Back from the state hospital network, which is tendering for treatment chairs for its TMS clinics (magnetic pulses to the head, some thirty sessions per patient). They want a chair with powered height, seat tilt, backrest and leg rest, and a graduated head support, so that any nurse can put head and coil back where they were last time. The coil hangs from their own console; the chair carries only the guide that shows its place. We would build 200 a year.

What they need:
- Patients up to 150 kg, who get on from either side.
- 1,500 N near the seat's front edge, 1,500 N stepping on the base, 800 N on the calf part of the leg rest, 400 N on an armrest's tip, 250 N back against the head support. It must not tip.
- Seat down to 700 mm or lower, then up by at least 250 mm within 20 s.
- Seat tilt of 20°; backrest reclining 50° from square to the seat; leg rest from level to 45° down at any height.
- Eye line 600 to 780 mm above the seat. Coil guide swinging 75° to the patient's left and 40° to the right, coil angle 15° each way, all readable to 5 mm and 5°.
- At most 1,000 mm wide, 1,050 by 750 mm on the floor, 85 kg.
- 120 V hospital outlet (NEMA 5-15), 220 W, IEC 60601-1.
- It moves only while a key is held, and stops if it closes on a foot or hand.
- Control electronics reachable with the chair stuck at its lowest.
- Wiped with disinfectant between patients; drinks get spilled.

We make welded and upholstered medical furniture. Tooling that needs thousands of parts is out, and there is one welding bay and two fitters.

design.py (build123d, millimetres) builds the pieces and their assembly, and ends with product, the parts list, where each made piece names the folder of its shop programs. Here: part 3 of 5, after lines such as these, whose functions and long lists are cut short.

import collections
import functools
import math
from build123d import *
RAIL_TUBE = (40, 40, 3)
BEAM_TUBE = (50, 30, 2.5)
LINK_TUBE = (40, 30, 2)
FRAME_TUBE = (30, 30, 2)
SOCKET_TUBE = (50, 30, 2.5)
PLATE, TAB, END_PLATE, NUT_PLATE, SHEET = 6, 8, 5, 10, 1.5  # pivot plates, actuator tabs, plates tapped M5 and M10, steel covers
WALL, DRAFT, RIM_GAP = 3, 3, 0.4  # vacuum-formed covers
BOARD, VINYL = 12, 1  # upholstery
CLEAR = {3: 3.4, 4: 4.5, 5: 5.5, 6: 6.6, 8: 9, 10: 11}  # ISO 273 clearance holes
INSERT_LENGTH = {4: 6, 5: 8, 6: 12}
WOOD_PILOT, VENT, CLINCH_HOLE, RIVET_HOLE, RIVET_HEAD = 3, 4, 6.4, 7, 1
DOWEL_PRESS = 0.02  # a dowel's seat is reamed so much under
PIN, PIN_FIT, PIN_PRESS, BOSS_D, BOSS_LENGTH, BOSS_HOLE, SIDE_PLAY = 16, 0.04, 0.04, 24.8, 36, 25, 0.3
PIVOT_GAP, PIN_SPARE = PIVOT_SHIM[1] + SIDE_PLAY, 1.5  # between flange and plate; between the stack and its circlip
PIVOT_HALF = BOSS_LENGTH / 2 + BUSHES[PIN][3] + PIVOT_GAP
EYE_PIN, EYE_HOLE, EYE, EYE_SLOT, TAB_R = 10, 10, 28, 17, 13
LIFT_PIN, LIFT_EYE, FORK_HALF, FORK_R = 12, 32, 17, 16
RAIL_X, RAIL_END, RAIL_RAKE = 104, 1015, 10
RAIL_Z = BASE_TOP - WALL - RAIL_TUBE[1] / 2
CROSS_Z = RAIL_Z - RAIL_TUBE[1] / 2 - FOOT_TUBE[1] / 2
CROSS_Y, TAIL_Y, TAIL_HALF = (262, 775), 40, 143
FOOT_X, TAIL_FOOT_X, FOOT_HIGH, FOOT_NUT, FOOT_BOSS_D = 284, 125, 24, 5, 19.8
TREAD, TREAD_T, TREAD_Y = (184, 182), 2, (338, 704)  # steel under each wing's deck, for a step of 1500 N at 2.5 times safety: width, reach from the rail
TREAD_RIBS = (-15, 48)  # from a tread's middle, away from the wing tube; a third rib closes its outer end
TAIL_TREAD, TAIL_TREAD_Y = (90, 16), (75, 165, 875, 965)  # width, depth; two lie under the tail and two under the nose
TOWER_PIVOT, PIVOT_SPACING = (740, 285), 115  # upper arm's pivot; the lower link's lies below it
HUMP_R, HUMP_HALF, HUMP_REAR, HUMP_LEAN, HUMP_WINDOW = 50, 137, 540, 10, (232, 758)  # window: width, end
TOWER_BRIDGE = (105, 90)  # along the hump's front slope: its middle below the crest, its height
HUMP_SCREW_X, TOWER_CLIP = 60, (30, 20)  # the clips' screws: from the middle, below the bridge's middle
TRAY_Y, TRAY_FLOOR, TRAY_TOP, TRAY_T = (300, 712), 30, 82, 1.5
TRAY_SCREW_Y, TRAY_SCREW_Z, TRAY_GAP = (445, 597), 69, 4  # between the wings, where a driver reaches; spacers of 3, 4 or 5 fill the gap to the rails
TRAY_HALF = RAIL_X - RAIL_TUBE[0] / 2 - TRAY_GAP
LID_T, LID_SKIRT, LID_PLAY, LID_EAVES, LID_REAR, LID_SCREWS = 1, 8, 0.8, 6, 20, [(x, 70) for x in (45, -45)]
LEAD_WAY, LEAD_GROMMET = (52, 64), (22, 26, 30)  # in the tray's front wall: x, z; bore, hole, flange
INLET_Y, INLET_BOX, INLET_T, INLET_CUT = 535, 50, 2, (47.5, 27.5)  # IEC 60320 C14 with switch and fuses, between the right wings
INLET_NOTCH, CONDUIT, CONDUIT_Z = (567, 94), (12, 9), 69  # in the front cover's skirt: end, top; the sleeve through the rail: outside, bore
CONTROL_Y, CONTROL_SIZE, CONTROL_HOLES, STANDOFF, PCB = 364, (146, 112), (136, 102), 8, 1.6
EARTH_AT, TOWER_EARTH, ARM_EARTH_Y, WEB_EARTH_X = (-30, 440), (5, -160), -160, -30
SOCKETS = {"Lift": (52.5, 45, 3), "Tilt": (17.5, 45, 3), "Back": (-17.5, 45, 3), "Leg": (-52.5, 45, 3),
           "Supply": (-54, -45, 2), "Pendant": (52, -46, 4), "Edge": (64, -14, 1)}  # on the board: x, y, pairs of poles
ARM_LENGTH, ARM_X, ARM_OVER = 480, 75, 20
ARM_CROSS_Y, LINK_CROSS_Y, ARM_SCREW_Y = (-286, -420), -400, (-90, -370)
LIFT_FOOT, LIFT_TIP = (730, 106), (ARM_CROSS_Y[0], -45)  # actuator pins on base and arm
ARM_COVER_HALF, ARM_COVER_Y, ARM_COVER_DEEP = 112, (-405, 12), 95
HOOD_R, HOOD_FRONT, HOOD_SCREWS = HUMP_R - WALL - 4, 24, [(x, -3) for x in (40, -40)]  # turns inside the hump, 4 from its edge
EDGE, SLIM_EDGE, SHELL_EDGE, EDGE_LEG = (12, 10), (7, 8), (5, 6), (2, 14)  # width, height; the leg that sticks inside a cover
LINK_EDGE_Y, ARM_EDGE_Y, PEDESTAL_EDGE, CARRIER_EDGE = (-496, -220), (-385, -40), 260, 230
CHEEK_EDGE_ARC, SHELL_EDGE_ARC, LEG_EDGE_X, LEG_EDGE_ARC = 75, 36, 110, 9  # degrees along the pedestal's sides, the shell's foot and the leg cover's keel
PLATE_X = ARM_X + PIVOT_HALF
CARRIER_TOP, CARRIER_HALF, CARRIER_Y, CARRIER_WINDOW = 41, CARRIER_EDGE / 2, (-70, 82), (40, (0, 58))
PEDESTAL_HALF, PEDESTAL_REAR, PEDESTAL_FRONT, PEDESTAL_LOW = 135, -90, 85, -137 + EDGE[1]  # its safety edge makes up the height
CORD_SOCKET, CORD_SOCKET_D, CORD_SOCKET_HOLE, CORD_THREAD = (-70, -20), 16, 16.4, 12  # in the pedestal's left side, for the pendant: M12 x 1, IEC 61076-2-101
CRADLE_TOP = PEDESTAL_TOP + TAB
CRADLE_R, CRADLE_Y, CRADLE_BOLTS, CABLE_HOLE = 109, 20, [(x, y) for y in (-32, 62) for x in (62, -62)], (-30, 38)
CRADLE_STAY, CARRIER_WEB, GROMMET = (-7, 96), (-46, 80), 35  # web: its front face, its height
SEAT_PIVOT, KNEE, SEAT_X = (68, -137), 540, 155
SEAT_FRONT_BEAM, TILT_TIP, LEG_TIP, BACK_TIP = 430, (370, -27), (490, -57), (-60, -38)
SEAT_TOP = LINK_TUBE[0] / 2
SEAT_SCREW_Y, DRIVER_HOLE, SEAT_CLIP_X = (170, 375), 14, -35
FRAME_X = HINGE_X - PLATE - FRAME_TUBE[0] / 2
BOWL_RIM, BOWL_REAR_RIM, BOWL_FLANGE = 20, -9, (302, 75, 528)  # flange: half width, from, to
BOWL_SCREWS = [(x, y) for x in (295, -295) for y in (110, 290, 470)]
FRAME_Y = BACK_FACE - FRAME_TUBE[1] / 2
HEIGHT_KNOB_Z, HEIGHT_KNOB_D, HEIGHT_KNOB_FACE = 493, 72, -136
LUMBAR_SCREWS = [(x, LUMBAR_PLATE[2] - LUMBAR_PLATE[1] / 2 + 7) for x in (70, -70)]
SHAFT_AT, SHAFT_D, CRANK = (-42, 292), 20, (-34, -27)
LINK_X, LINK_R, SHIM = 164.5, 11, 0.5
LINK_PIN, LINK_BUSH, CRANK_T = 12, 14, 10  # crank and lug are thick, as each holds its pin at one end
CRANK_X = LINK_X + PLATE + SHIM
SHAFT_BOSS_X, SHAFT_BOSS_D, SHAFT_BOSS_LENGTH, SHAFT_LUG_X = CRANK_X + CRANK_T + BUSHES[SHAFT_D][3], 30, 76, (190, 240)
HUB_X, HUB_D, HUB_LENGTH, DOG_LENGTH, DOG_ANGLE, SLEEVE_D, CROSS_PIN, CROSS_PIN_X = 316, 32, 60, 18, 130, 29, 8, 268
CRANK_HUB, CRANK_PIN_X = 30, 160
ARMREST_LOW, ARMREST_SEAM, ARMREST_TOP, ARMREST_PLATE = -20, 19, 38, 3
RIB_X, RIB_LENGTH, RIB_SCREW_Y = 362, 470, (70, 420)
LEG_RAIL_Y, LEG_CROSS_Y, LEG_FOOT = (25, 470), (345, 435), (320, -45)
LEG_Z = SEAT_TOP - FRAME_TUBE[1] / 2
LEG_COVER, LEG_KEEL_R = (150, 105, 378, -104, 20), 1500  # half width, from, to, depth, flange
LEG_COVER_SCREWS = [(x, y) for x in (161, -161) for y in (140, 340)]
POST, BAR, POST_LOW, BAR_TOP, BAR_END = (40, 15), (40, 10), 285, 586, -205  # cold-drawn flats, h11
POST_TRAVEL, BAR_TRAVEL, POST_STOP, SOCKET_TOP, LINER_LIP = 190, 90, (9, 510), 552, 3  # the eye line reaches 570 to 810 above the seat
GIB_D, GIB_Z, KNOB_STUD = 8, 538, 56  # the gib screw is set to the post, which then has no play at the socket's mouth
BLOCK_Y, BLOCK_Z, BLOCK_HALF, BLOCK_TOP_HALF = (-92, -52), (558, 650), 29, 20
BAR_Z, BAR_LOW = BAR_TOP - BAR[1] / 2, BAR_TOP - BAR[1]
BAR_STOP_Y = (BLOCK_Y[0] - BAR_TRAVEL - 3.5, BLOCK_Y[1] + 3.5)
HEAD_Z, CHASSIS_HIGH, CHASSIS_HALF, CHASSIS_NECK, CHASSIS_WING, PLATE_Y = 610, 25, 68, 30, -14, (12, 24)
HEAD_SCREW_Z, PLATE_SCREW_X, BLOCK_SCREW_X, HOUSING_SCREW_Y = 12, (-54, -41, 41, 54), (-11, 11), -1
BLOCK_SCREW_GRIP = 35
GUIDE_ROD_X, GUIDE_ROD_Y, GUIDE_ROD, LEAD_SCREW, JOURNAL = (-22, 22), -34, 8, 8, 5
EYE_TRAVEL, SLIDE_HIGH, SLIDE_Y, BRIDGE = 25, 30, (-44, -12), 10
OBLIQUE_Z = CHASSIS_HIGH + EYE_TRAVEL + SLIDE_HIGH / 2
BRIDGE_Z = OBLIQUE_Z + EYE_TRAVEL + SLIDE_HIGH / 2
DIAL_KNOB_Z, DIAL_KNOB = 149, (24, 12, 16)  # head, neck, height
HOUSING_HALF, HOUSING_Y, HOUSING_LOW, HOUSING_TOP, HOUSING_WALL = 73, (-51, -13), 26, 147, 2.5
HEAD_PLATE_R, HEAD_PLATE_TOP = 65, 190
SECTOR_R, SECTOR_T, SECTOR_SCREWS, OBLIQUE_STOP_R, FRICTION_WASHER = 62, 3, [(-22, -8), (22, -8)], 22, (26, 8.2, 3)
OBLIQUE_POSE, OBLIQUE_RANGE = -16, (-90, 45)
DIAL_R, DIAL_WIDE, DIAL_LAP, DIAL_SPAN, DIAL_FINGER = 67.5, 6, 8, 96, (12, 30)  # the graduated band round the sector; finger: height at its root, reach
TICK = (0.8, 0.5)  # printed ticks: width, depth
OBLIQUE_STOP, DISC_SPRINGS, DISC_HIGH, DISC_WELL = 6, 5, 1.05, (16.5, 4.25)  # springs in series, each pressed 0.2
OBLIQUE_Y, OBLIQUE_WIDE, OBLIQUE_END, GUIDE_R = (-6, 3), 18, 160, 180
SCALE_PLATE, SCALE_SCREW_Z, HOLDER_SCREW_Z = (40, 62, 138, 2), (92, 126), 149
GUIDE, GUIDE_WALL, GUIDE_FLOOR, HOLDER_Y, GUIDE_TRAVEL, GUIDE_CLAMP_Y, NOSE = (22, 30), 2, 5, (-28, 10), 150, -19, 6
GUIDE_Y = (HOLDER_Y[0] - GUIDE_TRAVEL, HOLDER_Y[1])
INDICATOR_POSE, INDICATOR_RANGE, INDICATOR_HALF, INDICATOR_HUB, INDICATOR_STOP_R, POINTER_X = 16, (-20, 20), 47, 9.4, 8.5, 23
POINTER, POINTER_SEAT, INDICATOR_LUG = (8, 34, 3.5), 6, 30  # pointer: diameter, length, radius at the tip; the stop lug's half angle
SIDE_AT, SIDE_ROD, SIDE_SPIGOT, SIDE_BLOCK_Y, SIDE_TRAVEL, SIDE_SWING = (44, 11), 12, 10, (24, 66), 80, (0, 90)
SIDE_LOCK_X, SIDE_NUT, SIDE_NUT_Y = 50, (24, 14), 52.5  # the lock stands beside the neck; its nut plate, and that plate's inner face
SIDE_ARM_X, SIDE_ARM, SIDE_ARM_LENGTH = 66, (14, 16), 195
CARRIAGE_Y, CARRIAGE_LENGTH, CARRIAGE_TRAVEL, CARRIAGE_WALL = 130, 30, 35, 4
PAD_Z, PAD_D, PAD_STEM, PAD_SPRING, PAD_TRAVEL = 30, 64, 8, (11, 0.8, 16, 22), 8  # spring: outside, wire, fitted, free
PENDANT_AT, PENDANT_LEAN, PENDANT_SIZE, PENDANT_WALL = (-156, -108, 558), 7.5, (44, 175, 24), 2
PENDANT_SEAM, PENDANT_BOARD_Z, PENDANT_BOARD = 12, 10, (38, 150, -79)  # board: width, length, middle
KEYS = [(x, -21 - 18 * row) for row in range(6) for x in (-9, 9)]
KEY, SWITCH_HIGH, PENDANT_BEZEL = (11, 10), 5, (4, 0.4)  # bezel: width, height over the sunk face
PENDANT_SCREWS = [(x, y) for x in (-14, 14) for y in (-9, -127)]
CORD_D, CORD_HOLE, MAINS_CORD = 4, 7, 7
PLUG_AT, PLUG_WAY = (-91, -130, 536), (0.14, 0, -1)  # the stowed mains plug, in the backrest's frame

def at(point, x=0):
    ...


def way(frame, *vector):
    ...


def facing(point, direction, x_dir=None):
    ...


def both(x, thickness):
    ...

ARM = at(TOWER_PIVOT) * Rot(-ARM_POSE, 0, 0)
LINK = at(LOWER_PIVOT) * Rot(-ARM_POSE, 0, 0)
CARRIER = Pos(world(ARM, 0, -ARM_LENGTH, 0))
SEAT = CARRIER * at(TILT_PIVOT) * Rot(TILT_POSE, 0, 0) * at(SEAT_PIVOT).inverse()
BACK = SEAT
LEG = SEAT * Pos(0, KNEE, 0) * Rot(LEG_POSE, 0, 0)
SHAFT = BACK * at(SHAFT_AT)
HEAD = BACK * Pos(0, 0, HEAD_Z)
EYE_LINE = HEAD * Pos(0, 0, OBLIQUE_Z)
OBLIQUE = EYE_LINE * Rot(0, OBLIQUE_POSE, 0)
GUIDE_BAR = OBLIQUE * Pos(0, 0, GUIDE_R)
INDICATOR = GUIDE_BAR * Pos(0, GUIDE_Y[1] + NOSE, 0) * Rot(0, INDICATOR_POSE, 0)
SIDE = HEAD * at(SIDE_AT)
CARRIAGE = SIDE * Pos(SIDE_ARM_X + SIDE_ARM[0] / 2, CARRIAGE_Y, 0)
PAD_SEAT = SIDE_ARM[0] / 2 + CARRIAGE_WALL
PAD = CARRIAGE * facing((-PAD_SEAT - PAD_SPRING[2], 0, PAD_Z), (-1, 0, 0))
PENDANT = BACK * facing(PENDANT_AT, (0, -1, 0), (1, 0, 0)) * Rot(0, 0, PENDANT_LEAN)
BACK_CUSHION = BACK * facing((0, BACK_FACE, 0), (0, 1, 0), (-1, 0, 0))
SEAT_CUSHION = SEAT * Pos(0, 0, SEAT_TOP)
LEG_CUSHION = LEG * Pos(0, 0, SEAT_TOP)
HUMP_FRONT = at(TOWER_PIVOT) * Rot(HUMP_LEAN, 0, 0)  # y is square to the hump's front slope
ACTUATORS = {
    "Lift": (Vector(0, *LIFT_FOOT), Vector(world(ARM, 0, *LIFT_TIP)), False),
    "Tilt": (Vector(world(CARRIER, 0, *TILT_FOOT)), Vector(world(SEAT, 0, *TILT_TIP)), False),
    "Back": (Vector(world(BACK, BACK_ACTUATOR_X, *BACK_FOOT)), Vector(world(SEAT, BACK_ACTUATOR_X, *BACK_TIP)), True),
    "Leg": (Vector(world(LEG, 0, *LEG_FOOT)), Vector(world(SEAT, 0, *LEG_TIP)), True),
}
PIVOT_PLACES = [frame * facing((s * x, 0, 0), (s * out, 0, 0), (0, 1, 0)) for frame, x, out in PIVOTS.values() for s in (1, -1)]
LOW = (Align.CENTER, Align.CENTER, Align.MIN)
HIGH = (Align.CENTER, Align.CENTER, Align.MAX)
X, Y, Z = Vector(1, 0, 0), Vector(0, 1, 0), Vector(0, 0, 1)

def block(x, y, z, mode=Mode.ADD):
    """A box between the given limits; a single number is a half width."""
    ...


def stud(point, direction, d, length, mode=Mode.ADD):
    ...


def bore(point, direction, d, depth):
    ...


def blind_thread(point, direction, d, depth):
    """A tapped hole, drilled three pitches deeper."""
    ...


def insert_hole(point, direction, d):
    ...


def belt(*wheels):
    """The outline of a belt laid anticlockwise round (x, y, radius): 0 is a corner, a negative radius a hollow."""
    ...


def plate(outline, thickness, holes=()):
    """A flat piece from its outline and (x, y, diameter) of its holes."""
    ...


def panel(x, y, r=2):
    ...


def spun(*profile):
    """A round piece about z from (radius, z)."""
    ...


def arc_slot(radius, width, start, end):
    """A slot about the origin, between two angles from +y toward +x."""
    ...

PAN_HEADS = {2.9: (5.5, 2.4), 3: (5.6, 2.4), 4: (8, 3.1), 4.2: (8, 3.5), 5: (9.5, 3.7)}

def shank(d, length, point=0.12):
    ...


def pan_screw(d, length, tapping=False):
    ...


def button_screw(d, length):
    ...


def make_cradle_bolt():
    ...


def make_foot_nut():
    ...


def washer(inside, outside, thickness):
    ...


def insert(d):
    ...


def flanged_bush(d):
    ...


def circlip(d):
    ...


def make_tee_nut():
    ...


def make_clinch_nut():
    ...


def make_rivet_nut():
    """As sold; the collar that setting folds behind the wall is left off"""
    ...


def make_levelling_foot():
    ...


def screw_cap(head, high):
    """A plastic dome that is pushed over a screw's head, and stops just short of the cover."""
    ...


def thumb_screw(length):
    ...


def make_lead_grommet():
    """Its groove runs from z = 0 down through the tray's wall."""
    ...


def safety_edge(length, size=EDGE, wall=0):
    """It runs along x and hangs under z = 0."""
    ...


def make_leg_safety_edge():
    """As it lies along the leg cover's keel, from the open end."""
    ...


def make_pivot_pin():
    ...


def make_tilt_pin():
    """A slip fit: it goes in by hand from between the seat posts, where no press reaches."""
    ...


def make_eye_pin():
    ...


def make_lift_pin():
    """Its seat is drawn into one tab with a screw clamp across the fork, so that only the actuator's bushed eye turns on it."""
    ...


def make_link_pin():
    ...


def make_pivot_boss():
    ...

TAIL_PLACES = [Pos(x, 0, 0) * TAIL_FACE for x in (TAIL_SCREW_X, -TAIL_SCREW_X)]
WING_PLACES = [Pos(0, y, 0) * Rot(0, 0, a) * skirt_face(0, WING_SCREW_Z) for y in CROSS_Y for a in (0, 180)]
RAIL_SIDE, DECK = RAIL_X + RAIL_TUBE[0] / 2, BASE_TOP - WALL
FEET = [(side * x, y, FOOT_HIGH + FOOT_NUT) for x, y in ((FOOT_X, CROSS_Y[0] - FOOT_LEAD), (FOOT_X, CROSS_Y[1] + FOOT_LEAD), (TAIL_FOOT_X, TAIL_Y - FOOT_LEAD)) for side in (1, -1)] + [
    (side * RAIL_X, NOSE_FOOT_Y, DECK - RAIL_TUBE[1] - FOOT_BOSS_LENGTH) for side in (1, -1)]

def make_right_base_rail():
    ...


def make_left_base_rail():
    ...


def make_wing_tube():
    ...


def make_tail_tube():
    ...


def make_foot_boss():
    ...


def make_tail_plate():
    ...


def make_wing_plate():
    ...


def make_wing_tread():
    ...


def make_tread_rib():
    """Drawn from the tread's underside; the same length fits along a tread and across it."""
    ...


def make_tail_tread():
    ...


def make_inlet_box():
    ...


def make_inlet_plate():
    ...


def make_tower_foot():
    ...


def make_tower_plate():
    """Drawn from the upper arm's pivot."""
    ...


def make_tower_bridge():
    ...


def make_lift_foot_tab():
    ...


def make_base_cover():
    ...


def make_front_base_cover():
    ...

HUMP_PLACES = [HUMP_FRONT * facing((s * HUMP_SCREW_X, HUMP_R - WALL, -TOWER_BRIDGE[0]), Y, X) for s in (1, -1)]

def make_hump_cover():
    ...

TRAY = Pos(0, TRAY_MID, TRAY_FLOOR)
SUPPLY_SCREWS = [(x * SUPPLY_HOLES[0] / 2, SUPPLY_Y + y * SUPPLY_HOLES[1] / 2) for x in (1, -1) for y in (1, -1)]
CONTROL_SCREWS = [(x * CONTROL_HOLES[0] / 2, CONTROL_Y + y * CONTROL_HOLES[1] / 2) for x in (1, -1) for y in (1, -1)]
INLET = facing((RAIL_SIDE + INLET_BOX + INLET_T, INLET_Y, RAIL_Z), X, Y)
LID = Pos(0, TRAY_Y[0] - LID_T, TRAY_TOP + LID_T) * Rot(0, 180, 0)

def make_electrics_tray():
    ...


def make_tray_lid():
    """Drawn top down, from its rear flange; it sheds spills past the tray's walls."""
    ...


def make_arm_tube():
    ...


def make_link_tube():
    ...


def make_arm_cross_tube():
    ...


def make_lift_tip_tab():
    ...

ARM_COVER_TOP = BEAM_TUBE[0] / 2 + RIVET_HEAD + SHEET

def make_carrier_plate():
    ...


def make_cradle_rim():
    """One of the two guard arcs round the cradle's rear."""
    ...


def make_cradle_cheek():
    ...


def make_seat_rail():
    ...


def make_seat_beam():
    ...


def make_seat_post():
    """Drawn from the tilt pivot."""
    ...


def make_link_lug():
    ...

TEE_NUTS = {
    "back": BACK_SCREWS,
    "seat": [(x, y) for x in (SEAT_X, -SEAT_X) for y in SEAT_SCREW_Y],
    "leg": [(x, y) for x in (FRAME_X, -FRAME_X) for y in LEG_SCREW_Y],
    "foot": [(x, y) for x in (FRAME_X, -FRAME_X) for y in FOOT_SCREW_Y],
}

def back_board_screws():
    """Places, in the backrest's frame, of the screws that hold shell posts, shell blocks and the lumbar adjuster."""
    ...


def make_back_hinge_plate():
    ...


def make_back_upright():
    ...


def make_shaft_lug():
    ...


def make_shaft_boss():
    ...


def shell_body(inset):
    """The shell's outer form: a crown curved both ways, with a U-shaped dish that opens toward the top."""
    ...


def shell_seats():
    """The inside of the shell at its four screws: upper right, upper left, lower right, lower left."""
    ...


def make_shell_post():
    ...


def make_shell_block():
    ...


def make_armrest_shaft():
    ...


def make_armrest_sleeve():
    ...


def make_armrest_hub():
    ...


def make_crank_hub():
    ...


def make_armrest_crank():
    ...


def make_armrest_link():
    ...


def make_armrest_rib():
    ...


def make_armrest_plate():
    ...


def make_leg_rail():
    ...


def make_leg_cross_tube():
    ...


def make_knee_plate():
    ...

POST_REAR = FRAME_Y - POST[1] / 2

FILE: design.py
def chassis_outline():
    rear, front, neck, half = BLOCK_Y[1], PLATE_Y[0], CHASSIS_NECK, CHASSIS_HALF
    right = [(neck - 2, rear + 2, 2), (neck + 5.5, CHASSIS_WING - 5.5, -5.5), (half - 2, CHASSIS_WING + 2, 2), (half - 2, front - 2, 2)]
    return belt(*right, *[(-x, y, r) for x, y, r in reversed(right)])


ROD_SEAT, STOP_SEAT = GUIDE_ROD - DOWEL_PRESS, OBLIQUE_STOP - DOWEL_PRESS


def make_head_chassis():
    with BuildPart() as chassis:
        add(plate(chassis_outline(), CHASSIS_HIGH, [(x, GUIDE_ROD_Y, ROD_SEAT) for x in GUIDE_ROD_X] + [(0, GUIDE_ROD_Y, JOURNAL)]))
        for x in PLATE_SCREW_X:
            bore((x, PLATE_Y[0], HEAD_SCREW_Z), -Y, CLEAR[5], PLATE_Y[0] - CHASSIS_WING)
        for x in BLOCK_SCREW_X:
            bore((x, PLATE_Y[0], HEAD_SCREW_Z), -Y, CLEAR[5], PLATE_Y[0] - BLOCK_Y[1])
            bore((x, PLATE_Y[0], HEAD_SCREW_Z), -Y, 10, PLATE_Y[0] - BLOCK_Y[1] - BLOCK_SCREW_GRIP)
        for s in (1, -1):
            blind_thread((s * CHASSIS_HALF, HOUSING_SCREW_Y, HEAD_SCREW_Z), X * -s, 4, 6.5)
    return chassis.part


def make_eye_line_slide():
    """Drawn from the oblique arm's axis."""
    with BuildPart() as slide:
        with BuildSketch(Plane.XY.offset(-SLIDE_HIGH / 2)):
            add(panel(CHASSIS_NECK, SLIDE_Y))
        extrude(amount=SLIDE_HIGH)
        for x in GUIDE_ROD_X:
            bore((x, GUIDE_ROD_Y, -SLIDE_HIGH / 2), Z, GUIDE_ROD + 0.1, SLIDE_HIGH)
        bore((0, GUIDE_ROD_Y, -SLIDE_HIGH / 2), Z, LEAD_SCREW, SLIDE_HIGH)
        bore((0, SLIDE_Y[1], 0), -Y, 7, INSERT_LENGTH[6] + 1)
        for x, z in SECTOR_SCREWS:
            blind_thread((x, SLIDE_Y[1], z), -Y, 4, 11)
    return slide.part


def make_rod_bridge():
    return plate(panel(CHASSIS_NECK, 8), BRIDGE, [(x, 0, ROD_SEAT) for x in GUIDE_ROD_X] + [(0, 0, JOURNAL)])


def lead_screw_profile():
    r, j, low, high, top = LEAD_SCREW / 2, JOURNAL / 2 - 0.02, CHASSIS_HIGH, BRIDGE_Z - 0.1, DIAL_KNOB_Z + 11
    return [(0, low - 10), (j - 0.4, low - 10), (j, low - 9.6), (j, low), (r - 0.8, low), (r, low + 0.8), (r, high - 0.8), (r - 0.8, high), (j, high), (j, top - 0.4), (j - 0.4, top), (0, top)]


def make_lead_screw():
    return spun(*lead_screw_profile())


def dial_knob_profile():
    head, neck, high = DIAL_KNOB
    return [(0, 0), (neck / 2 - 0.5, 0), (neck / 2, 0.5), (neck / 2, high - 5), (head / 2 - 0.5, high - 5), (head / 2, high - 4.5), (head / 2, high - 1), (head / 2 - 1, high), (0, high)]


def make_dial_knob():
    with BuildPart() as knob:
        add(spun(*dial_knob_profile()))
        bore((0, 0, 0), Z, JOURNAL, 12)
        bore((0, 0, 5), Y, 3, DIAL_KNOB[1])
    return knob.part


def make_oblique_sector():
    """Drawn as seen from the front, so that +x is the patient's left."""
    with BuildPart() as sector:
        with BuildSketch():
            Circle(SECTOR_R)
            split(bisect_by=Plane.XZ.offset(SLIDE_HIGH / 2), keep=Keep.BOTTOM)
            Circle(4.1, mode=Mode.SUBTRACT)
            add(arc_slot(OBLIQUE_STOP_R, OBLIQUE_STOP + 0.4, -OBLIQUE_RANGE[1] + 0.5, -OBLIQUE_RANGE[0] - 0.5), mode=Mode.SUBTRACT)
            with Locations(*SECTOR_SCREWS):
                Circle(CLEAR[4] / 2, mode=Mode.SUBTRACT)
        extrude(amount=SECTOR_T)
    return sector.part


def make_oblique_dial():
    """A band round the sector's rim, drawn like the sector. Its ticks look outward, and are read from above or beside against the line on the arm.
    Its finger points at the eye line's scale on the head plate's right edge."""
    rear, front, (wide, deep), (high, reach) = -0.5, DIAL_WIDE - 0.5, TICK, DIAL_FINGER
    rim, lap = SECTOR_R + 0.15, SECTOR_R - DIAL_LAP
    with BuildPart() as dial:
        with BuildSketch(Plane.XZ.rotated((0, 0, 90 - DIAL_SPAN))):
            Polygon((rim, rear), (DIAL_R, rear), (DIAL_R, front), (lap, front), (lap, SECTOR_T), (rim, SECTOR_T), align=None)
        revolve(axis=Axis.Z, revolution_arc=2 * DIAL_SPAN)
        with BuildSketch(Plane.YZ.offset(-DIAL_R + 0.1)):
            Polygon((-high / 2, 0), (high / 2, 0), (high / 2, front), (0, reach), (-high / 2, front), align=None)
        extrude(amount=DIAL_R - HEAD_PLATE_R - 0.6)
        for k in range(round(OBLIQUE_RANGE[0] / 2.5), round(OBLIQUE_RANGE[1] / 2.5) + 1):
            length = DIAL_WIDE if k % 6 == 0 else 2 if k % 2 else 4
            with Locations(Rot(0, 0, 2.5 * k) * Pos(0, DIAL_R, front)):
                Box(wide, 2 * deep, 2 * length, mode=Mode.SUBTRACT)
    return dial.part


def make_friction_washer():
    outside, inside, thickness = FRICTION_WASHER
    return washer(inside, outside, thickness)


def oblique_outline():
    half = OBLIQUE_WIDE / 2
    return belt((0, 0, 14), (half + 12, 22, -12), (half - 1, OBLIQUE_END - 1, 1), (1 - half, OBLIQUE_END - 1, 1), (-half - 12, 22, -12))


ARM_INDEX = (DIAL_R - 3, DIAL_R + 18)  # a line on its rear face


def make_oblique_arm():
    holes = [(0, 0, 8), (0, OBLIQUE_STOP_R, STOP_SEAT), (0, HOLDER_SCREW_Z, 4)] + [(0, z, 3) for z in SCALE_SCREW_Z]
    thickness = OBLIQUE_Y[1] - OBLIQUE_Y[0]
    with BuildPart() as arm:
        add(plate(oblique_outline(), thickness, holes))
        bore((0, 0, thickness), -Z, *DISC_WELL)
        with BuildSketch():
            with Locations((0, sum(ARM_INDEX) / 2)):
                SlotCenterToCenter(ARM_INDEX[1] - ARM_INDEX[0], 1, rotation=90)
        extrude(amount=0.3, mode=Mode.SUBTRACT)
    return arm.part


SCALE_TICKS = range(SCALE_PLATE[1] + 3, SCALE_PLATE[2], 5)


def make_arm_scale():
    width, low, top, thickness = SCALE_PLATE
    with BuildPart() as scale_plate:
        add(plate(panel(width / 2, (low, top)), thickness, [(0, z, CLEAR[3]) for z in SCALE_SCREW_Z]))
        for y in SCALE_TICKS:
            block((width / 2 - 7, width / 2 - 1), (y - 0.15, y + 0.15), (thickness - 0.3, thickness), Mode.SUBTRACT)
    return scale_plate.part


def guide_section(grow=0, lift=0):
    """The guide bar's round-topped section, grown or shrunk all round, with its floor lifted."""
    half, high = GUIDE[0] / 2, GUIDE[1] / 2
    return belt((4 - half, 4 + lift - high, 4 + grow), (half - 4, 4 + lift - high, 4 + grow), (0, high - half, half + grow))


def guide_bore(play=0):
    """Its floor is thick, above the thumb screw."""
    return guide_section(-GUIDE_WALL - play, GUIDE_FLOOR - GUIDE_WALL)


GUIDE_TICKS = [HOLDER_Y[0] - 2 - 5 * k for k in range(GUIDE_TRAVEL // 5 - 1)]


def make_guide_bar():
    with BuildPart() as bar:
        with BuildSketch(Plane.XZ.offset(-GUIDE_Y[1])):
            add(guide_section())
            add(guide_bore(), mode=Mode.SUBTRACT)
        extrude(amount=GUIDE_Y[1] - GUIDE_Y[0])
        with BuildSketch(Plane.YZ.offset(-GUIDE[0] / 2)):
            for k, y in enumerate(GUIDE_TICKS):
                with Locations((y, -4)):
                    SlotCenterToCenter(6 if k % 2 else 10, 1, rotation=90)
        extrude(amount=0.3, mode=Mode.SUBTRACT)
    return bar.part


def guide_plug(start, direction):
    with BuildPart() as plug:
        extrude(Plane.XZ.offset(-start) * guide_bore(0.1), 12, direction)
        chamfer(plug.faces().sort_by(Axis((0, 0, 0), direction))[-1].edges(), 0.8)
    return plug.part


def make_guide_cap():
    with BuildPart() as cap:
        loft([Plane.XZ.offset(out - GUIDE_Y[0]) * Pos(0, -drop) * scale(guide_section(1), by, about=(0, 0, 0), mode=Mode.PRIVATE)
              for out, drop, by in ((0, 0, 1), (7, 0.6, 0.96), (14, 2.8, 0.82), (20, 6.4, 0.6), (23, 10, 0.36))])
        add(guide_plug(GUIDE_Y[0], Y))
    return cap.part


NOSE_TOP = GUIDE[1] / 2 + 1


def make_guide_nose():
    face = GUIDE_Y[1] + NOSE
    with BuildPart() as nose:
        extrude(Plane.XZ.offset(-face) * guide_section(1), NOSE, -Y)
        add(guide_plug(GUIDE_Y[1], -Y))
        extrude(Plane.XZ.offset(-face) * arc_slot(INDICATOR_STOP_R, 3, 180 - INDICATOR_LUG, 180 + INDICATOR_LUG), 4, Y)
        insert_hole((0, face, 0), -Y, 4)
        block(TICK[0] / 2, (GUIDE_Y[1], face), (NOSE_TOP - TICK[1], NOSE_TOP), Mode.SUBTRACT)  # index for the coil angle
    return nose.part


HOLDER_FLOOR = -GUIDE[1] / 2 - 8
HOLDER_PIN = Pos(-OBLIQUE_WIDE / 2 - 1.5, sum(OBLIQUE_Y) / 2, -29) * Rot(0, -90 - OBLIQUE_POSE, 0)


def make_guide_holder():
    """Drawn from the guide bar's axis: a sleeve, on a round boss that takes the oblique arm's end."""
    rear, front = OBLIQUE_Y
    with BuildPart() as holder:
        extrude(Plane.XZ.offset(-HOLDER_Y[1]) * guide_section(3), HOLDER_Y[1] - HOLDER_Y[0], -Y)
        stud((0, rear - 4, -24), Y, 30, front - rear + 8)
        stud((0, GUIDE_CLAMP_Y, HOLDER_FLOOR), Z, 12, 8)
        extrude(Plane.XZ * guide_section(0.25), 40, both=True, mode=Mode.SUBTRACT)
        block(OBLIQUE_WIDE / 2 + 0.2, (rear - 0.3, front), (-45, OBLIQUE_END - GUIDE_R), Mode.SUBTRACT)
        bore((0, front, HOLDER_SCREW_Z - GUIDE_R), Y, CLEAR[4], 4)
        insert_hole((0, GUIDE_CLAMP_Y, HOLDER_FLOOR), Z, 4)
        bore(HOLDER_PIN.position, way(HOLDER_PIN, *Z), 3.1, 10)
    return holder.part


def make_coil_indicator():
    """Two curved wings, with ticks for the coil's centre line, on a hub that swivels at the guide bar's tip; the ticks on its crest are read at the nose's index."""
    half, lug = INDICATOR_HALF, math.degrees(0.3 / INDICATOR_STOP_R) - INDICATOR_LUG
    with BuildPart() as indicator:
        with BuildSketch(Plane.XZ.offset(-INDICATOR_HUB)):
            with BuildLine():
                ThreePointArc((-half, -11), (0, 1), (half, -11))
                Line((half, -11), (half, -13.5))
                ThreePointArc((half, -13.5), (30, -11), (15, -16))
                ThreePointArc((15, -16), (0, -22), (-15, -16))
                ThreePointArc((-15, -16), (-30, -11), (-half, -13.5))
                Line((-half, -13.5), (-half, -11))
            make_face()
            Circle(12)
            add(arc_slot(NOSE_TOP - 4, 8, *INDICATOR_RANGE))
        extrude(amount=INDICATOR_HUB)
        for angle in range(INDICATOR_RANGE[0], INDICATOR_RANGE[1] + 1, 5):
            with Locations(Rot(0, angle, 0) * Pos(0, 0, NOSE_TOP)):
                Box(0.6, 8 if angle % 10 else 14, 2 * TICK[1], mode=Mode.SUBTRACT)
        with BuildSketch(Plane.XY.offset(-11)):
            with BuildLine():
                ThreePointArc((-half + 3, INDICATOR_HUB), (0, 42), (half - 3, INDICATOR_HUB))
                Line((half - 3, INDICATOR_HUB), (-half + 3, INDICATOR_HUB))
            make_face()
        extrude(amount=2.5)
        with BuildSketch(Plane.XY.offset(-8.5)):
            for angle in range(INDICATOR_RANGE[0], INDICATOR_RANGE[1] + 1, 5):
                with Locations(Pos(0, -4) * Rot(0, 0, angle) * Pos(0, 41)):
                    Rectangle(0.8, 7)
        extrude(amount=-0.6, mode=Mode.SUBTRACT)
        for x in (POINTER_X, -POINTER_X):
            stud((x, INDICATOR_HUB / 2, -8), Z, 9, 8)
            bore((x, INDICATOR_HUB / 2, 0), -Z, POINTER_SEAT, 7)
        bore((0, 0, 0), Y, 5.3, INDICATOR_HUB)
        extrude(Plane.XZ * arc_slot(INDICATOR_STOP_R, 3.6, 180 + INDICATOR_RANGE[0] + lug, 180 + INDICATOR_RANGE[1] - lug), 4.6, Y, mode=Mode.SUBTRACT)
    return indicator.part


def make_pointer():
    d, length, tip = POINTER
    with BuildPart() as pointer:
        stud((0, 0, 0), Z, d, length)
        fillet(pointer.edges().sort_by(Axis.Z)[-1], tip)
        add(spun(*shank(POINTER_SEAT - 0.2, 6), (0, 0)))
    return pointer.part


def housing_outline(inset):
    half, top = HOUSING_HALF, HOUSING_TOP
    low = HOUSING_LOW - 30
    return belt((inset - half, low), (half - inset, low), (half - 110, 48, 110 - inset), (0, top - 60, 60 - inset), (110 - half, 48, 110 - inset))


@functools.cache
def housing_body(inset):
    """A bell with a raised middle band; the shoulders beside it are scooped away."""
    rear, front = HOUSING_Y
    with BuildPart() as body:
        extrude(Plane.XZ.offset(-front - inset) * housing_outline(inset), front - rear, -Y)
        fillet([e for e in body.edges().group_by(Axis.Y)[0] if e.center().Z > 0], 9 - inset)
        for s in (1, -1):
            with BuildPart(mode=Mode.SUBTRACT) as scoop:
                block((s * (36 - inset), s * 120), (rear - 30, rear + 17 + inset), (48 - inset, 200))
                fillet(scoop.edges(), 15 + inset)
    return body.part


def make_head_housing():
    rear, front = HOUSING_Y
    with BuildPart() as housing:
        add(housing_body(0))
        add(housing_body(HOUSING_WALL), mode=Mode.SUBTRACT)
        split(bisect_by=Plane.XY.offset(HOUSING_LOW))
        for s in (1, -1):
            cheek = belt((-30, HOUSING_LOW + 2), (-24, 1, 5), (PLATE_Y[0] - 5, 1, 5), (PLATE_Y[0] - 3, CHASSIS_HIGH - 3, 3), (front, CHASSIS_HIGH), (front, HOUSING_LOW + 2))
            extrude(Plane.YZ.offset(s * HOUSING_HALF) * cheek, HOUSING_HALF - CHASSIS_HALF, X * -s)
            bore((s * HOUSING_HALF, HOUSING_SCREW_Y, HEAD_SCREW_Z), X * -s, CLEAR[4], 6)
        bore((0, GUIDE_ROD_Y, BRIDGE_Z), Z, JOURNAL + 2, 50)
    return housing.part


def head_outline(inset, low):
    r = HEAD_PLATE_R
    return belt((24 - r, low + 24, 24 - inset), (r - 24, low + 24, 24 - inset), (0, HEAD_PLATE_TOP - r, r - inset))


def make_head_plate():
    rear, front = PLATE_Y
    r, top = HEAD_PLATE_R, HEAD_PLATE_TOP
    with BuildPart() as back:
        extrude(Plane.XZ.offset(-front) * belt((4 - r, 4, 4), (r - 4, 4, 4), (0, top - r, r)), front - rear, -Y)
        fillet([e for e in back.edges().group_by(Axis.Y)[0] if e.center().Z > 5], 4)
        with BuildSketch(Plane.XZ.offset(-front)):
            with Locations((0, 90)):
                with GridLocations(36, 38, 3, 3):
                    RectangleRounded(28, 30, 4)
        extrude(amount=8, mode=Mode.SUBTRACT)
        hook = belt((-12, top - 4), (12, top - 4), (8.5, top + 5), (8.5, top + 8.5, 1.5), (4, top + 7), (-4, top + 7), (-8.5, top + 8.5, 1.5), (-8.5, top + 5))
        extrude(Plane.XZ.offset(-front) * hook, 7, -Y)  # cleat for the crown strap
        for x in PLATE_SCREW_X:
            bore((x, rear, HEAD_SCREW_Z), Y, CLEAR[5], front - rear)
        for k in range(-EYE_TRAVEL, EYE_TRAVEL + 1, 5):  # the eye line's scale
            with Locations((r, rear + 4, OBLIQUE_Z + k)):
                Box(2 * TICK[1], 4 if k % 10 else 7, TICK[0], align=(Align.CENTER, Align.MIN, Align.CENTER), mode=Mode.SUBTRACT)
    return back.part


HEAD_CUSHION_LOW = 28
HEAD_CUSHION_LINE = [(20, 70), (55, 76), (95, 56), (135, 48), (200, 50)]  # along the head, thickness


@functools.cache
def head_cushion_body(inset):
    """It lies on z = 0, with a roll under the neck."""
    with BuildPart() as body:
        loft([Pos(0, 0, z) * head_outline(1 + inset + z / 40, HEAD_CUSHION_LOW) for z in (-5, 90)])
        with BuildPart(mode=Mode.INTERSECT):
            with BuildSketch(Plane.YZ.offset(-2 * HEAD_PLATE_R)):
                with BuildLine():
                    line = Spline([(y, z - inset) for y, z in HEAD_CUSHION_LINE])
                    Polyline(line @ 1, (HEAD_CUSHION_LINE[-1][0], -10), (HEAD_CUSHION_LINE[0][0], -10), line @ 0)
                make_face()
            extrude(amount=4 * HEAD_PLATE_R)
        fillet(body.faces().sort_by(Axis.Z)[-1].edges(), 14 - inset)
    return body.part


def make_head_foam():
    with BuildPart() as foam:
        add(head_cushion_body(VINYL))
        split(bisect_by=Plane.XY)
    return foam.part


def make_head_vinyl():
    with BuildPart() as cover:
        add(head_cushion_body(0))
        add(head_cushion_body(VINYL), mode=Mode.SUBTRACT)
        split(bisect_by=Plane.XY)
    return cover.part


# ---------------------------------------------------------------- side pad

def make_side_block():
    """The rod goes in from either end, so that the pad can stand opposite the coil; the lock goes into the nut plate on the pad's side, which has a thick wall behind it."""
    (y, z), way, (long, high) = SIDE_AT, SIDE_ROD / 2 + 0.2, SIDE_NUT
    with BuildPart() as guide:
        block(HEAD_PLATE_R, SIDE_BLOCK_Y, (0, 2 * z + 2))
        fillet(guide.edges().filter_by(Axis.X).group_by(Axis.Y)[-1], 4)
        block(HEAD_PLATE_R, (y - way, y + way), (z - way, z + way), Mode.SUBTRACT)
        for x in PLATE_SCREW_X:
            insert_hole((x, SIDE_BLOCK_Y[0], HEAD_SCREW_Z), Y, 5)
        for s in (1, -1):
            block((s * (SIDE_LOCK_X - long / 2), s * HEAD_PLATE_R), (SIDE_NUT_Y - 0.3, SIDE_NUT_Y + END_PLATE), (z - high / 2 - 0.2, z + high / 2 + 0.2), Mode.SUBTRACT)
            bore((s * SIDE_LOCK_X, y, z), Y, CLEAR[5], SIDE_BLOCK_Y[1] - y)
    return guide.part


def make_side_nut_plate():
    return plate(panel(SIDE_NUT[0] / 2, SIDE_NUT[1] / 2, 1), END_PLATE, [(0, 0, 5)])


SIDE_SQUARE = (SIDE_ARM_X - SIDE_TRAVEL, SIDE_ARM_X)


def side_rod_profile():
    """The round tail and the spigot."""
    r, s, start, end = SIDE_ROD / 2 - 0.1, (SIDE_SPIGOT + PIN_PRESS) / 2, -HEAD_PLATE_R, SIDE_ARM_X + SIDE_ARM[0]
    return [(0, start), (r - 0.8, start), (r, start + 0.8), (r, SIDE_SQUARE[0]), (s, SIDE_SQUARE[1]), (s, end - 0.5), (s - 0.5, end), (0, end)]

def make_side_rod():
    """Its square keeps the arm from turning, so the lock holds only the slide; drawn right out, it swings on its round tail."""
    with BuildPart() as rod:
        add(spun(*side_rod_profile()))
        block(SIDE_ROD / 2, SIDE_ROD / 2, SIDE_SQUARE)
    return rod.part


CARRIAGE_STOPS = [CARRIAGE_Y + s * (CARRIAGE_LENGTH / 2 + CARRIAGE_TRAVEL + PAN_HEADS[3][0] / 2) for s in (1, -1)]


def make_side_arm():
    width, high = SIDE_ARM
    with BuildPart() as arm:
        block(width / 2, (-10, SIDE_ARM_LENGTH), high / 2)
        bore((-width / 2, 0, 0), X, SIDE_SPIGOT, width)
        for y in CARRIAGE_STOPS:
            bore((0, y, high / 2), -Z, 3, high)
    return arm.part


CARRIAGE_FLOOR = -SIDE_ARM[1] / 2 - 8


def make_pad_carriage():
    width, high = SIDE_ARM
    half = CARRIAGE_LENGTH / 2
    with BuildPart() as carriage:
        extrude(Plane.YZ * belt((3 - half, CARRIAGE_FLOOR + 3, 3), (half - 3, CARRIAGE_FLOOR + 3, 3), (half, high), (0, PAD_Z, 10), (-half, high)), PAD_SEAT, both=True)
        block(width / 2 + 0.25, half, high / 2 + 0.25, Mode.SUBTRACT)
        bore((-PAD_SEAT, 0, PAD_Z), X, PAD_STEM + 0.5, 2 * PAD_SEAT)
        insert_hole((0, 0, CARRIAGE_FLOOR), Z, 4)
    return carriage.part


PAD_STEM_LENGTH = PAD_SPRING[2] + 2 * PAD_SEAT


def make_pad_plate():
    """A disc on a stem; its rim is the stop at the end of the spring's travel."""
    r, rim = PAD_D / 2, PAD_SPRING[2] - PAD_TRAVEL
    with BuildPart() as disc:
        add(spun((0, -PAD_STEM_LENGTH), (PAD_STEM / 2 - 0.5, -PAD_STEM_LENGTH), (PAD_STEM / 2, 0.5 - PAD_STEM_LENGTH), (PAD_STEM / 2, 0),
                 (6.5, 0), (6.5, -rim), (9, -rim), (9, 0), (r, 0), (r, 3), (0, 3)))
        bore((0, 0, -PAD_STEM_LENGTH), Z, 3.4, 15)
    return disc.part


def make_side_pad():
    with BuildPart() as pad:
        Cone(PAD_D / 2, PAD_D / 2 - 1, 18, align=LOW)
        fillet(pad.edges().sort_by(Axis.Z)[-1], 10)
    return pad.part


def make_pad_spring():
    outside, wire, fitted, _ = PAD_SPRING
    return washer(outside - 2 * wire, outside, fitted)


# ---------------------------------------------------------------- pendant

def pendant_half(low, high, face):
    width, length, _ = PENDANT_SIZE
    with BuildPart() as half:
        with BuildSketch(Plane.XY.offset(low)):
            add(panel(width / 2, (-length, 0), 5))
        extrude(amount=high - low)
        fillet(half.edges().group_by(Axis.Z)[face], 2.5)
        with BuildSketch(Plane.XY.offset(low + PENDANT_WALL * (face == 0))):
            add(panel(width / 2 - PENDANT_WALL, (PENDANT_WALL - length, -PENDANT_WALL), 3))
        extrude(amount=high - low - PENDANT_WALL, mode=Mode.SUBTRACT)
        bore((0, -length, PENDANT_SEAM), Y, CORD_HOLE, PENDANT_WALL)
    return half.part


def make_pendant_back():
    with BuildPart() as back:
        add(pendant_half(0, PENDANT_SEAM, 0))
        for x, y in PENDANT_SCREWS:
            stud((x, y, 1), Z, 9, PENDANT_BOARD_Z - 1)
            bore((x, y, 0), Z, 3.2, PENDANT_BOARD_Z)
            bore((x, y, 0), Z, 6.2, PENDANT_BOARD_Z - 4)
        for _, y in KEYS[2:-2:2]:
            stud((0, y, 1), Z, 5, PENDANT_BOARD_Z - 1)  # props under the keys
        block(8, (-8, -3), (-8, 0))  # hook
        block(8, (-20, -3), (-8, -4))
    return back.part


def make_pendant_front():
    (width, length, top), (bezel, sunk) = PENDANT_SIZE, PENDANT_BEZEL
    with BuildPart() as front:
        add(pendant_half(PENDANT_SEAM, top, -1))
        for x, y in PENDANT_SCREWS:
            stud((x, y, top - 1), -Z, 6.5, top - 1 - PENDANT_BOARD_Z - PCB)
            bore((x, y, PENDANT_BOARD_Z), Z, 2.3, 11.5)
        extrude(Pos(0, 0, top) * panel(width / 2 - bezel, (bezel - length, -bezel)), sunk, -Z, mode=Mode.SUBTRACT)
        with BuildSketch(Plane.XY.offset(top)):
            with Locations(*KEYS):
                RectangleRounded(KEY[0] + 0.8, KEY[1] + 0.8, 2.9)
        extrude(amount=-PENDANT_WALL, mode=Mode.SUBTRACT)
    return front.part


KEYMAT_TOP = PENDANT_SIZE[2] - PENDANT_WALL


def make_keymat():
    with BuildPart() as mat:
        with BuildSketch():
            add(panel(18, (KEYS[-1][1] - 8, KEYS[0][1] + 8), 3))
        extrude(amount=-1)
        with BuildSketch():
            with Locations(*KEYS):
                RectangleRounded(*KEY, 2.5)
        extrude(amount=PENDANT_WALL + 1)
        with Locations(*KEYS):
            Cylinder(2, KEYMAT_TOP - PENDANT_BOARD_Z - PCB - SWITCH_HIGH - 0.25, align=HIGH)
        for x in (-16.5, 0, 16.5):  # ribs that stand on the board
            block((x - 1, x + 1), (KEYS[-1][1] - 4, KEYS[0][1] + 4), (PENDANT_BOARD_Z + PCB - KEYMAT_TOP, 0))
    return mat.part


def make_pendant_board():
    width, length, middle = PENDANT_BOARD
    return plate(panel(width / 2, length / 2), PCB, [(x, y - middle, 3.2) for x, y in PENDANT_SCREWS])


def make_pendant_hanger():
    """A saddle on the shell's top edge, with a slot for the pendant's hook."""
    with BuildPart() as hanger:
        with BuildSketch(Plane.XY.offset(-45)):
            add(panel(13, (-36, -8), 3))
        extrude(amount=44.7)
        add((BACK.inverse() * PENDANT).inverse() * shell_body(-0.15), mode=Mode.SUBTRACT)
        block(8.3, (-22, -8), (-8.3, -3.7), Mode.SUBTRACT)
    return hanger.part


# ---------------------------------------------------------------- assembly

def up(z):
    return Pos(0, 0, z)


FLIP = Rot(180, 0, 0)
SIDES = (1, -1)

if __name__ == "__main__":
    # Places of fasteners: z points out of the work, along the way in which each one comes
    bush_places = [place * turn * up(BOSS_LENGTH / 2) for place in PIVOT_PLACES for turn in (Pos(), FLIP)]
    pin_places = [place * up(PIVOT_HALF + PLATE) for place in PIVOT_PLACES[:12]]
    tilt_pin_places = [place * FLIP * up(PIVOT_HALF - PIVOT_GAP) for place in PIVOT_PLACES[12:]]
    eye_places = [facing(point + X * EYE / 2, X, Y) for name in ("Tilt", "Back", "Leg") for point in ACTUATORS[name][:2]]
    lift_pin_places = [facing(point + X * (FORK_HALF + PLATE), X, Y) for point in ACTUATORS["Lift"][:2]]
    link_pin_places = [frame * facing((s * x, *CRANK), X * s * out, Y) for frame, x, out in ((SEAT, LINK_X - SHIM - CRANK_T, -1), (SHAFT, CRANK_X + CRANK_T, 1)) for s in SIDES]
    link_bushes = [frame * facing((s * LINK_X, *CRANK), X * s) for s in SIDES for frame in (SEAT, SHAFT)]
    base_screws = [place * up(WALL + 0.1 * (place not in HUMP_PLACES)) for place in TAIL_PLACES + WING_PLACES + HUMP_PLACES]  # the base covers form a little thick
    tray_spacers = [facing((s * TRAY_HALF, y, TRAY_SCREW_Z), X * s) for s in SIDES for y in TRAY_SCREW_Y]
    tray_screws = [place * up(TRAY_GAP + RAIL_TUBE[2]) for place in tray_spacers]
    lid_seats = [facing((x, TRAY_Y[0], z), -Y) for x, z in LID_SCREWS]
    lead_ways = {s: facing((s * LEAD_WAY[0], TRAY_Y[1], LEAD_WAY[1]), Y, X) for s in SIDES}
    conduit = facing((RAIL_SIDE, INLET_Y, CONDUIT_Z), X, Y)
    supply_screws = [facing((x, y, TRAY_FLOOR), -Z) for x, y in SUPPLY_SCREWS]
    standoffs = [Pos(x, y, TRAY_FLOOR) for x, y in CONTROL_SCREWS]
    sockets = {name: Pos(x, CONTROL_Y + y, TRAY_FLOOR + STANDOFF + PCB) for name, (x, y, _) in SOCKETS.items()}
    arm_half = BEAM_TUBE[0] / 2
    earths = [Pos(*EARTH_AT, TRAY_FLOOR + TRAY_T), *[at(TOWER_PIVOT) * facing((s * (PLATE_X + PLATE), *TOWER_EARTH), X * s, -Y) for s in SIDES],
              CARRIER * facing((WEB_EARTH_X, CARRIER_WEB[0], CARRIER_TOP - CARRIER_WEB[1] / 2), Y, -Z),
              *[ARM * facing((s * ARM_X, ARM_EARTH_Y, -arm_half - RIVET_HEAD), -Z, Y * s) for s in SIDES]]
    clinch_nuts = [place * up(-TRAY_T) * FLIP for place in tray_spacers + lid_seats + earths[:1]]
    arm_clips = [ARM * facing((s * ARM_X, y, -arm_half - RIVET_HEAD), -Z, X * s) for s in SIDES for y in ARM_SCREW_Y]
    seat_clips = [SEAT * facing((SEAT_CLIP_X, y, -BEAM_TUBE[1] / 2 - RIVET_HEAD), -Z, X) for y in (SEAT_PIVOT[0], SEAT_FRONT_BEAM)]
    tower_clips = [HUMP_FRONT * facing((s * TOWER_CLIP[0], HUMP_R - WALL - END_PLATE, -TOWER_BRIDGE[0] - TOWER_CLIP[1]), -Y, X * -s) for s in SIDES]
    clip_places = arm_clips + seat_clips
    hood_screws = [ARM * facing((x, y, ARM_COVER_TOP - SHEET), -Z) for x, y in HOOD_SCREWS]
    link_edges = [LINK * Pos(s * ARM_X, sum(LINK_EDGE_Y) / 2, -LINK_TUBE[0] / 2) * Rot(0, 0, 90) for s in SIDES]
    pedestal_edge = CARRIER * Pos(0, PEDESTAL_REAR + EDGE[0] / 2, PEDESTAL_LOW)
    carrier_edge = CARRIER * Pos(0, CARRIER_Y[1] - EDGE[0] / 2, CARRIER_TOP)
    arm_edges = [ARM * Pos(s * (ARM_COVER_HALF - SLIM_EDGE[0] / 2), sum(ARM_EDGE_Y) / 2, ARM_COVER_TOP - ARM_COVER_DEEP - arm_half) * Rot(0, 0, 90 * s) for s in SIDES]
    leg_edges = [LEG * Pos(s * LEG_EDGE_X, LEG_COVER[1], LEG_COVER[3]) for s in SIDES]
    cord_socket = CARRIER * facing((-PEDESTAL_HALF, *CORD_SOCKET), -X, -Y)
    treads = [(s, y, away) for s in SIDES for y, away in zip(TREAD_Y, (1, -1))]
    tread_ribs = [place for s, y, away in treads for place in (
        *[facing((s * (RAIL_SIDE + (TREAD[1] - TREAD_T) / 2), y + away * rib, DECK - TREAD_T), Y, X) for rib in TREAD_RIBS],
        facing((s * (RAIL_SIDE + TREAD[1] - TREAD_T), y, DECK - TREAD_T), X * s, Y * -s))]
    tube_ends = {name: [frame * facing((s * x, y, z), Y * out, Z) for s in SIDES for y, out in zip(ends, (1, -1))] for name, frame, x, z, ends in (
        ("Arm", ARM, ARM_X, 0, (ARM_OVER, -ARM_LENGTH - ARM_OVER)), ("Link", LINK, ARM_X, 0, (ARM_OVER, -ARM_LENGTH - ARM_OVER)),
        ("Seat", SEAT, SEAT_X, 0, [KNEE + ARM_OVER]), ("Leg", LEG, FRAME_X, LEG_Z, LEG_RAIL_Y[::-1]))}
    arm_cover_seats = [ARM * Pos(s * ARM_X, y, arm_half + RIVET_HEAD) for s in SIDES for y in ARM_SCREW_Y]
    rivet_nuts = [place * up(-RIVET_HEAD) for place in arm_cover_seats + clip_places + earths[4:]]
    cradle_washers = [CARRIER * Pos(x, y, CRADLE_TOP) for x, y in CRADLE_BOLTS]
    cushion_frames = {"back": BACK_CUSHION, "seat": SEAT_CUSHION, "leg": LEG_CUSHION, "foot": LEG_CUSHION}
    tee_nuts = {name: [frame * Pos(x, y, BOARD) for x, y in TEE_NUTS[name]] for name, frame in cushion_frames.items()}
    cushion_screws = [nut * up(-BOARD - (BEAM_TUBE if nut in tee_nuts["back"][2:] else FRAME_TUBE)[2]) * FLIP for nuts in tee_nuts.values() for nut in nuts]
    bowl_screws = [SEAT * facing((x, y, BOWL_RIM - WALL), -Z) for x, y in BOWL_SCREWS]
    leg_cover_screws = [LEG * facing((x, y, SEAT_TOP - WALL - 0.05), -Z) for x, y in LEG_COVER_SCREWS]
    board_screws = [BACK * place for place in back_board_screws()] + [BACK_CUSHION * Pos(x, y, BOARD + 2) for x, y in LUMBAR_SCREWS]
    shell_inserts = [BACK * seat.location for seat in shell_seats()]
    shell_screws = [place * up(WALL) for place in shell_inserts]
    shafts = [SHAFT * facing((0, 0, 0), X * s, -Z) for s in SIDES]
    shaft_bushes = [shaft * place for shaft in shafts for place in (up(SHAFT_BOSS_X) * FLIP, up(SHAFT_BOSS_X + SHAFT_BOSS_LENGTH))]
    cross_pins = [shaft * facing((0, -14, x), Y) for shaft in shafts for x in (CRANK_PIN_X, CROSS_PIN_X)]
    armrest_screws = [SHAFT * facing((s * (RIB_X + TAB / 2), y, ARMREST_LOW), -Z) for s in SIDES for y in RIB_SCREW_Y]
    pendant_screws = [PENDANT * facing((x, y, PENDANT_BOARD_Z - 4), -Z) for x, y in PENDANT_SCREWS]
    socket_rear = FRAME_Y - SOCKET_TUBE[1] / 2
    post_stop = BACK * facing((POST_STOP[0], socket_rear - NUT_PLATE, POST_STOP[1]), -Y)
    height_knob = BACK * facing((0, POST_REAR, HEIGHT_KNOB_Z), -Y)
    gib = BACK * facing((0, POST_REAR - 0.05, GIB_Z), -Y)
    bar_stops = [BACK * facing((0, y, z), Z * s) for y, z, s in zip(BAR_STOP_Y, (BAR_LOW, BAR_TOP), (-1, 1))]
    lobed_knob = BACK * facing((-BAR[0] / 2, sum(BLOCK_Y) / 2, BAR_Z), -X)
    block_screws = [HEAD * facing((x, BLOCK_Y[1] + BLOCK_SCREW_GRIP, HEAD_SCREW_Z), Y) for x in BLOCK_SCREW_X]
    plate_screws = [HEAD * facing((x, CHASSIS_WING, HEAD_SCREW_Z), -Y) for x in PLATE_SCREW_X]
    housing_screws = [HEAD * facing((s * HOUSING_HALF, HOUSING_SCREW_Y, HEAD_SCREW_Z), X * s) for s in SIDES]
    dial = HEAD * Pos(0, GUIDE_ROD_Y, 0)
    sector = EYE_LINE * facing((0, SLIDE_Y[1], 0), Y, -X)
    oblique = OBLIQUE * facing((0, OBLIQUE_Y[0], 0), Y, -X)
    oblique_front = OBLIQUE * facing((0, OBLIQUE_Y[1], 0), Y, -X)
    disc_springs = [oblique_front * up(k * DISC_HIGH - DISC_WELL[1]) * (up(DISC_HIGH) * FLIP if k % 2 else Pos()) for k in range(DISC_SPRINGS)]
    swivel = INDICATOR * facing((0, 0, 0), Y)
    head_cushion = HEAD * facing((0, PLATE_Y[1], 0), Y, -X)
    side_rod = SIDE * facing((0, 0, 0), X, Y)
    thumb_inserts = [GUIDE_BAR * facing((0, GUIDE_CLAMP_Y, HOLDER_FLOOR), -Z), CARRIAGE * facing((0, 0, CARRIAGE_FLOOR), -Z)]
    side_inserts = [HEAD * facing((x, SIDE_BLOCK_Y[0], HEAD_SCREW_Z), -Y) for x in PLATE_SCREW_X]
    side_nuts = [HEAD * facing((s * SIDE_LOCK_X, SIDE_NUT_Y, SIDE_AT[1]), Y, X * s) for s in SIDES]
    side_lock = SIDE * facing((SIDE_LOCK_X, SIDE_ROD / 2, 0), Y)
    pad_end = PAD * facing((0, 0, -PAD_STEM_LENGTH), -Z)
    plug = BACK * facing(PLUG_AT, PLUG_WAY)

    wing_tube, tail_plate, wing_plate, foot_boss = make_wing_tube(), make_tail_plate(), make_wing_plate(), make_foot_boss()
    wing_tread, tower_foot, tilt_pin, link_edge = make_wing_tread(), make_tower_foot(), make_tilt_pin(), safety_edge(LINK_EDGE_Y[1] - LINK_EDGE_Y[0])
    tread_rib, tail_tread, side_nut_plate = make_tread_rib(), make_tail_tread(), make_side_nut_plate()
    arm_edge, leg_edge = safety_edge(ARM_EDGE_Y[1] - ARM_EDGE_Y[0], SLIM_EDGE, SHEET), make_leg_safety_edge()
    tower_plate, arm_tube, link_tube, arm_cross_tube = make_tower_plate(), make_arm_tube(), make_link_tube(), make_arm_cross_tube()
    pivot_boss, pivot_bush, pivot_pin, eye_pin, link_pin = make_pivot_boss(), flanged_bush(PIN), make_pivot_pin(), make_eye_pin(), make_link_pin()
    lift_foot_tab, lift_tip_tab, lift_pin, rivet_nut = make_lift_foot_tab(), make_lift_tip_tab(), make_lift_pin(), make_rivet_nut()
    carrier_plate, cradle_rim, cradle_cheek = make_carrier_plate(), make_cradle_rim(), make_cradle_cheek()
    seat_rail, seat_beam, seat_post, link_lug = make_seat_rail(), make_seat_beam(), make_seat_post(), make_link_lug()
    back_hinge_plate, back_upright, shaft_lug, shaft_boss = make_back_hinge_plate(), make_back_upright(), make_shaft_lug(), make_shaft_boss()
    shell_post, shell_block, pointer = make_shell_post(), make_shell_block(), make_pointer()
    armrest_shaft, armrest_sleeve, armrest_hub, crank_hub = make_armrest_shaft(), make_armrest_sleeve(), make_armrest_hub(), make_crank_hub()
    armrest_crank, armrest_link, armrest_rib, armrest_plate = make_armrest_crank(), make_armrest_link(), make_armrest_rib(), make_armrest_plate()
    leg_rail, leg_cross_tube, knee_plate = make_leg_rail(), make_leg_cross_tube(), make_knee_plate()
    levelling_foot, foot_nut, cradle_bolt, tee_nut, shaft_bush = make_levelling_foot(), make_foot_nut(), make_cradle_bolt(), make_tee_nut(), flanged_bush(SHAFT_D)
    clip_10, clip_12, clip_16, clip_20 = (circlip(d) for d in (EYE_PIN, LIFT_PIN, PIN, SHAFT_D))
    cap, thumb = screw_cap(*PAN_HEADS[5]), thumb_screw(10)
    m3x6, m4x6, m4x8, m4x10, m5x8, m5x10, m5x16, m5x45 = (pan_screw(*size) for size in ((3, 6), (4, 6), (4, 8), (4, 10), (5, 8), (5, 10), (5, 16), (5, 45)))
    m6x16, wood_screw, plastic_screw = button_screw(6, 16), pan_screw(4.2, 13, True), pan_screw(2.9, 13, True)
    insert_m4, insert_m5 = insert(4), insert(5)

    assembly = Compound(children=[
        Pos(RAIL_X, 0, RAIL_Z) * make_right_base_rail(),  # Right base rail-1
        Pos(-RAIL_X, 0, RAIL_Z) * make_left_base_rail(),  # Left base rail-1
        *[Pos(0, y, CROSS_Z) * Rot(0, 0, a) * wing_tube for y, a in zip(CROSS_Y, (180, 0))],  # Wing tube
        Pos(0, TAIL_Y, CROSS_Z) * make_tail_tube(),  # Tail tube-1
        *[Pos(x, y, z) * foot_boss for x, y, z in FEET],  # Foot boss
        *[place * up(-END_PLATE) * tail_plate for place in TAIL_PLACES],  # Tail plate
        *[place * up(-END_PLATE) * wing_plate for place in WING_PLACES],  # Wing plate
        *[Pos(s * (RAIL_SIDE + TREAD[1] / 2), y, DECK) * FLIP * wing_tread for s, y, _ in treads],  # Wing tread
        *[place * tread_rib for place in tread_ribs],  # Tread rib
        *[Pos(0, y, DECK) * FLIP * tail_tread for y in TAIL_TREAD_Y],  # Tail tread
        Pos(RAIL_SIDE, INLET_Y, RAIL_Z) * make_inlet_box(),  # Inlet box-1
        INLET * up(-INLET_T) * make_inlet_plate(),  # Inlet plate-1
        *[Pos(s * RAIL_X, 0, DECK) * tower_foot for s in SIDES],  # Tower foot
        *[at(TOWER_PIVOT) * place * tower_plate for place in both(PLATE_X, PLATE)],  # Tower plate
        HUMP_FRONT * facing((0, HUMP_R - WALL - END_PLATE, -TOWER_BRIDGE[0]), Y, X) * make_tower_bridge(),  # Tower bridge-1
        *[at(LIFT_FOOT) * place * lift_foot_tab for place in both(FORK_HALF, PLATE)],  # Lift foot tab
        *[Pos(x, y, 0) * levelling_foot for x, y, _ in FEET],  # Levelling foot
        *[Pos(x, y, z - FOOT_NUT) * foot_nut for x, y, z in FEET],  # Foot nut
        Pos() * make_base_cover(),  # Base cover-1
        Pos() * make_front_base_cover(),  # Front base cover-1
        Pos() * make_hump_cover(),  # Hump cover-1
        *[place * m5x8 for place in base_screws],  # Base cover screw
        *[place * cap for place in base_screws],  # Base screw cap

        TRAY * make_electrics_tray(),  # Electrics tray-1
        *[place * make_clinch_nut() for place in clinch_nuts],  # Clinch nut
        *[place * washer(5.3, 10, TRAY_GAP) for place in tray_spacers],  # Tray spacer
        *[place * pan_screw(5, 12) for place in tray_screws],  # Tray screw
        *[place * make_lead_grommet() for place in lead_ways.values()],  # Lead grommet
        LID * make_tray_lid(),  # Tray lid-1
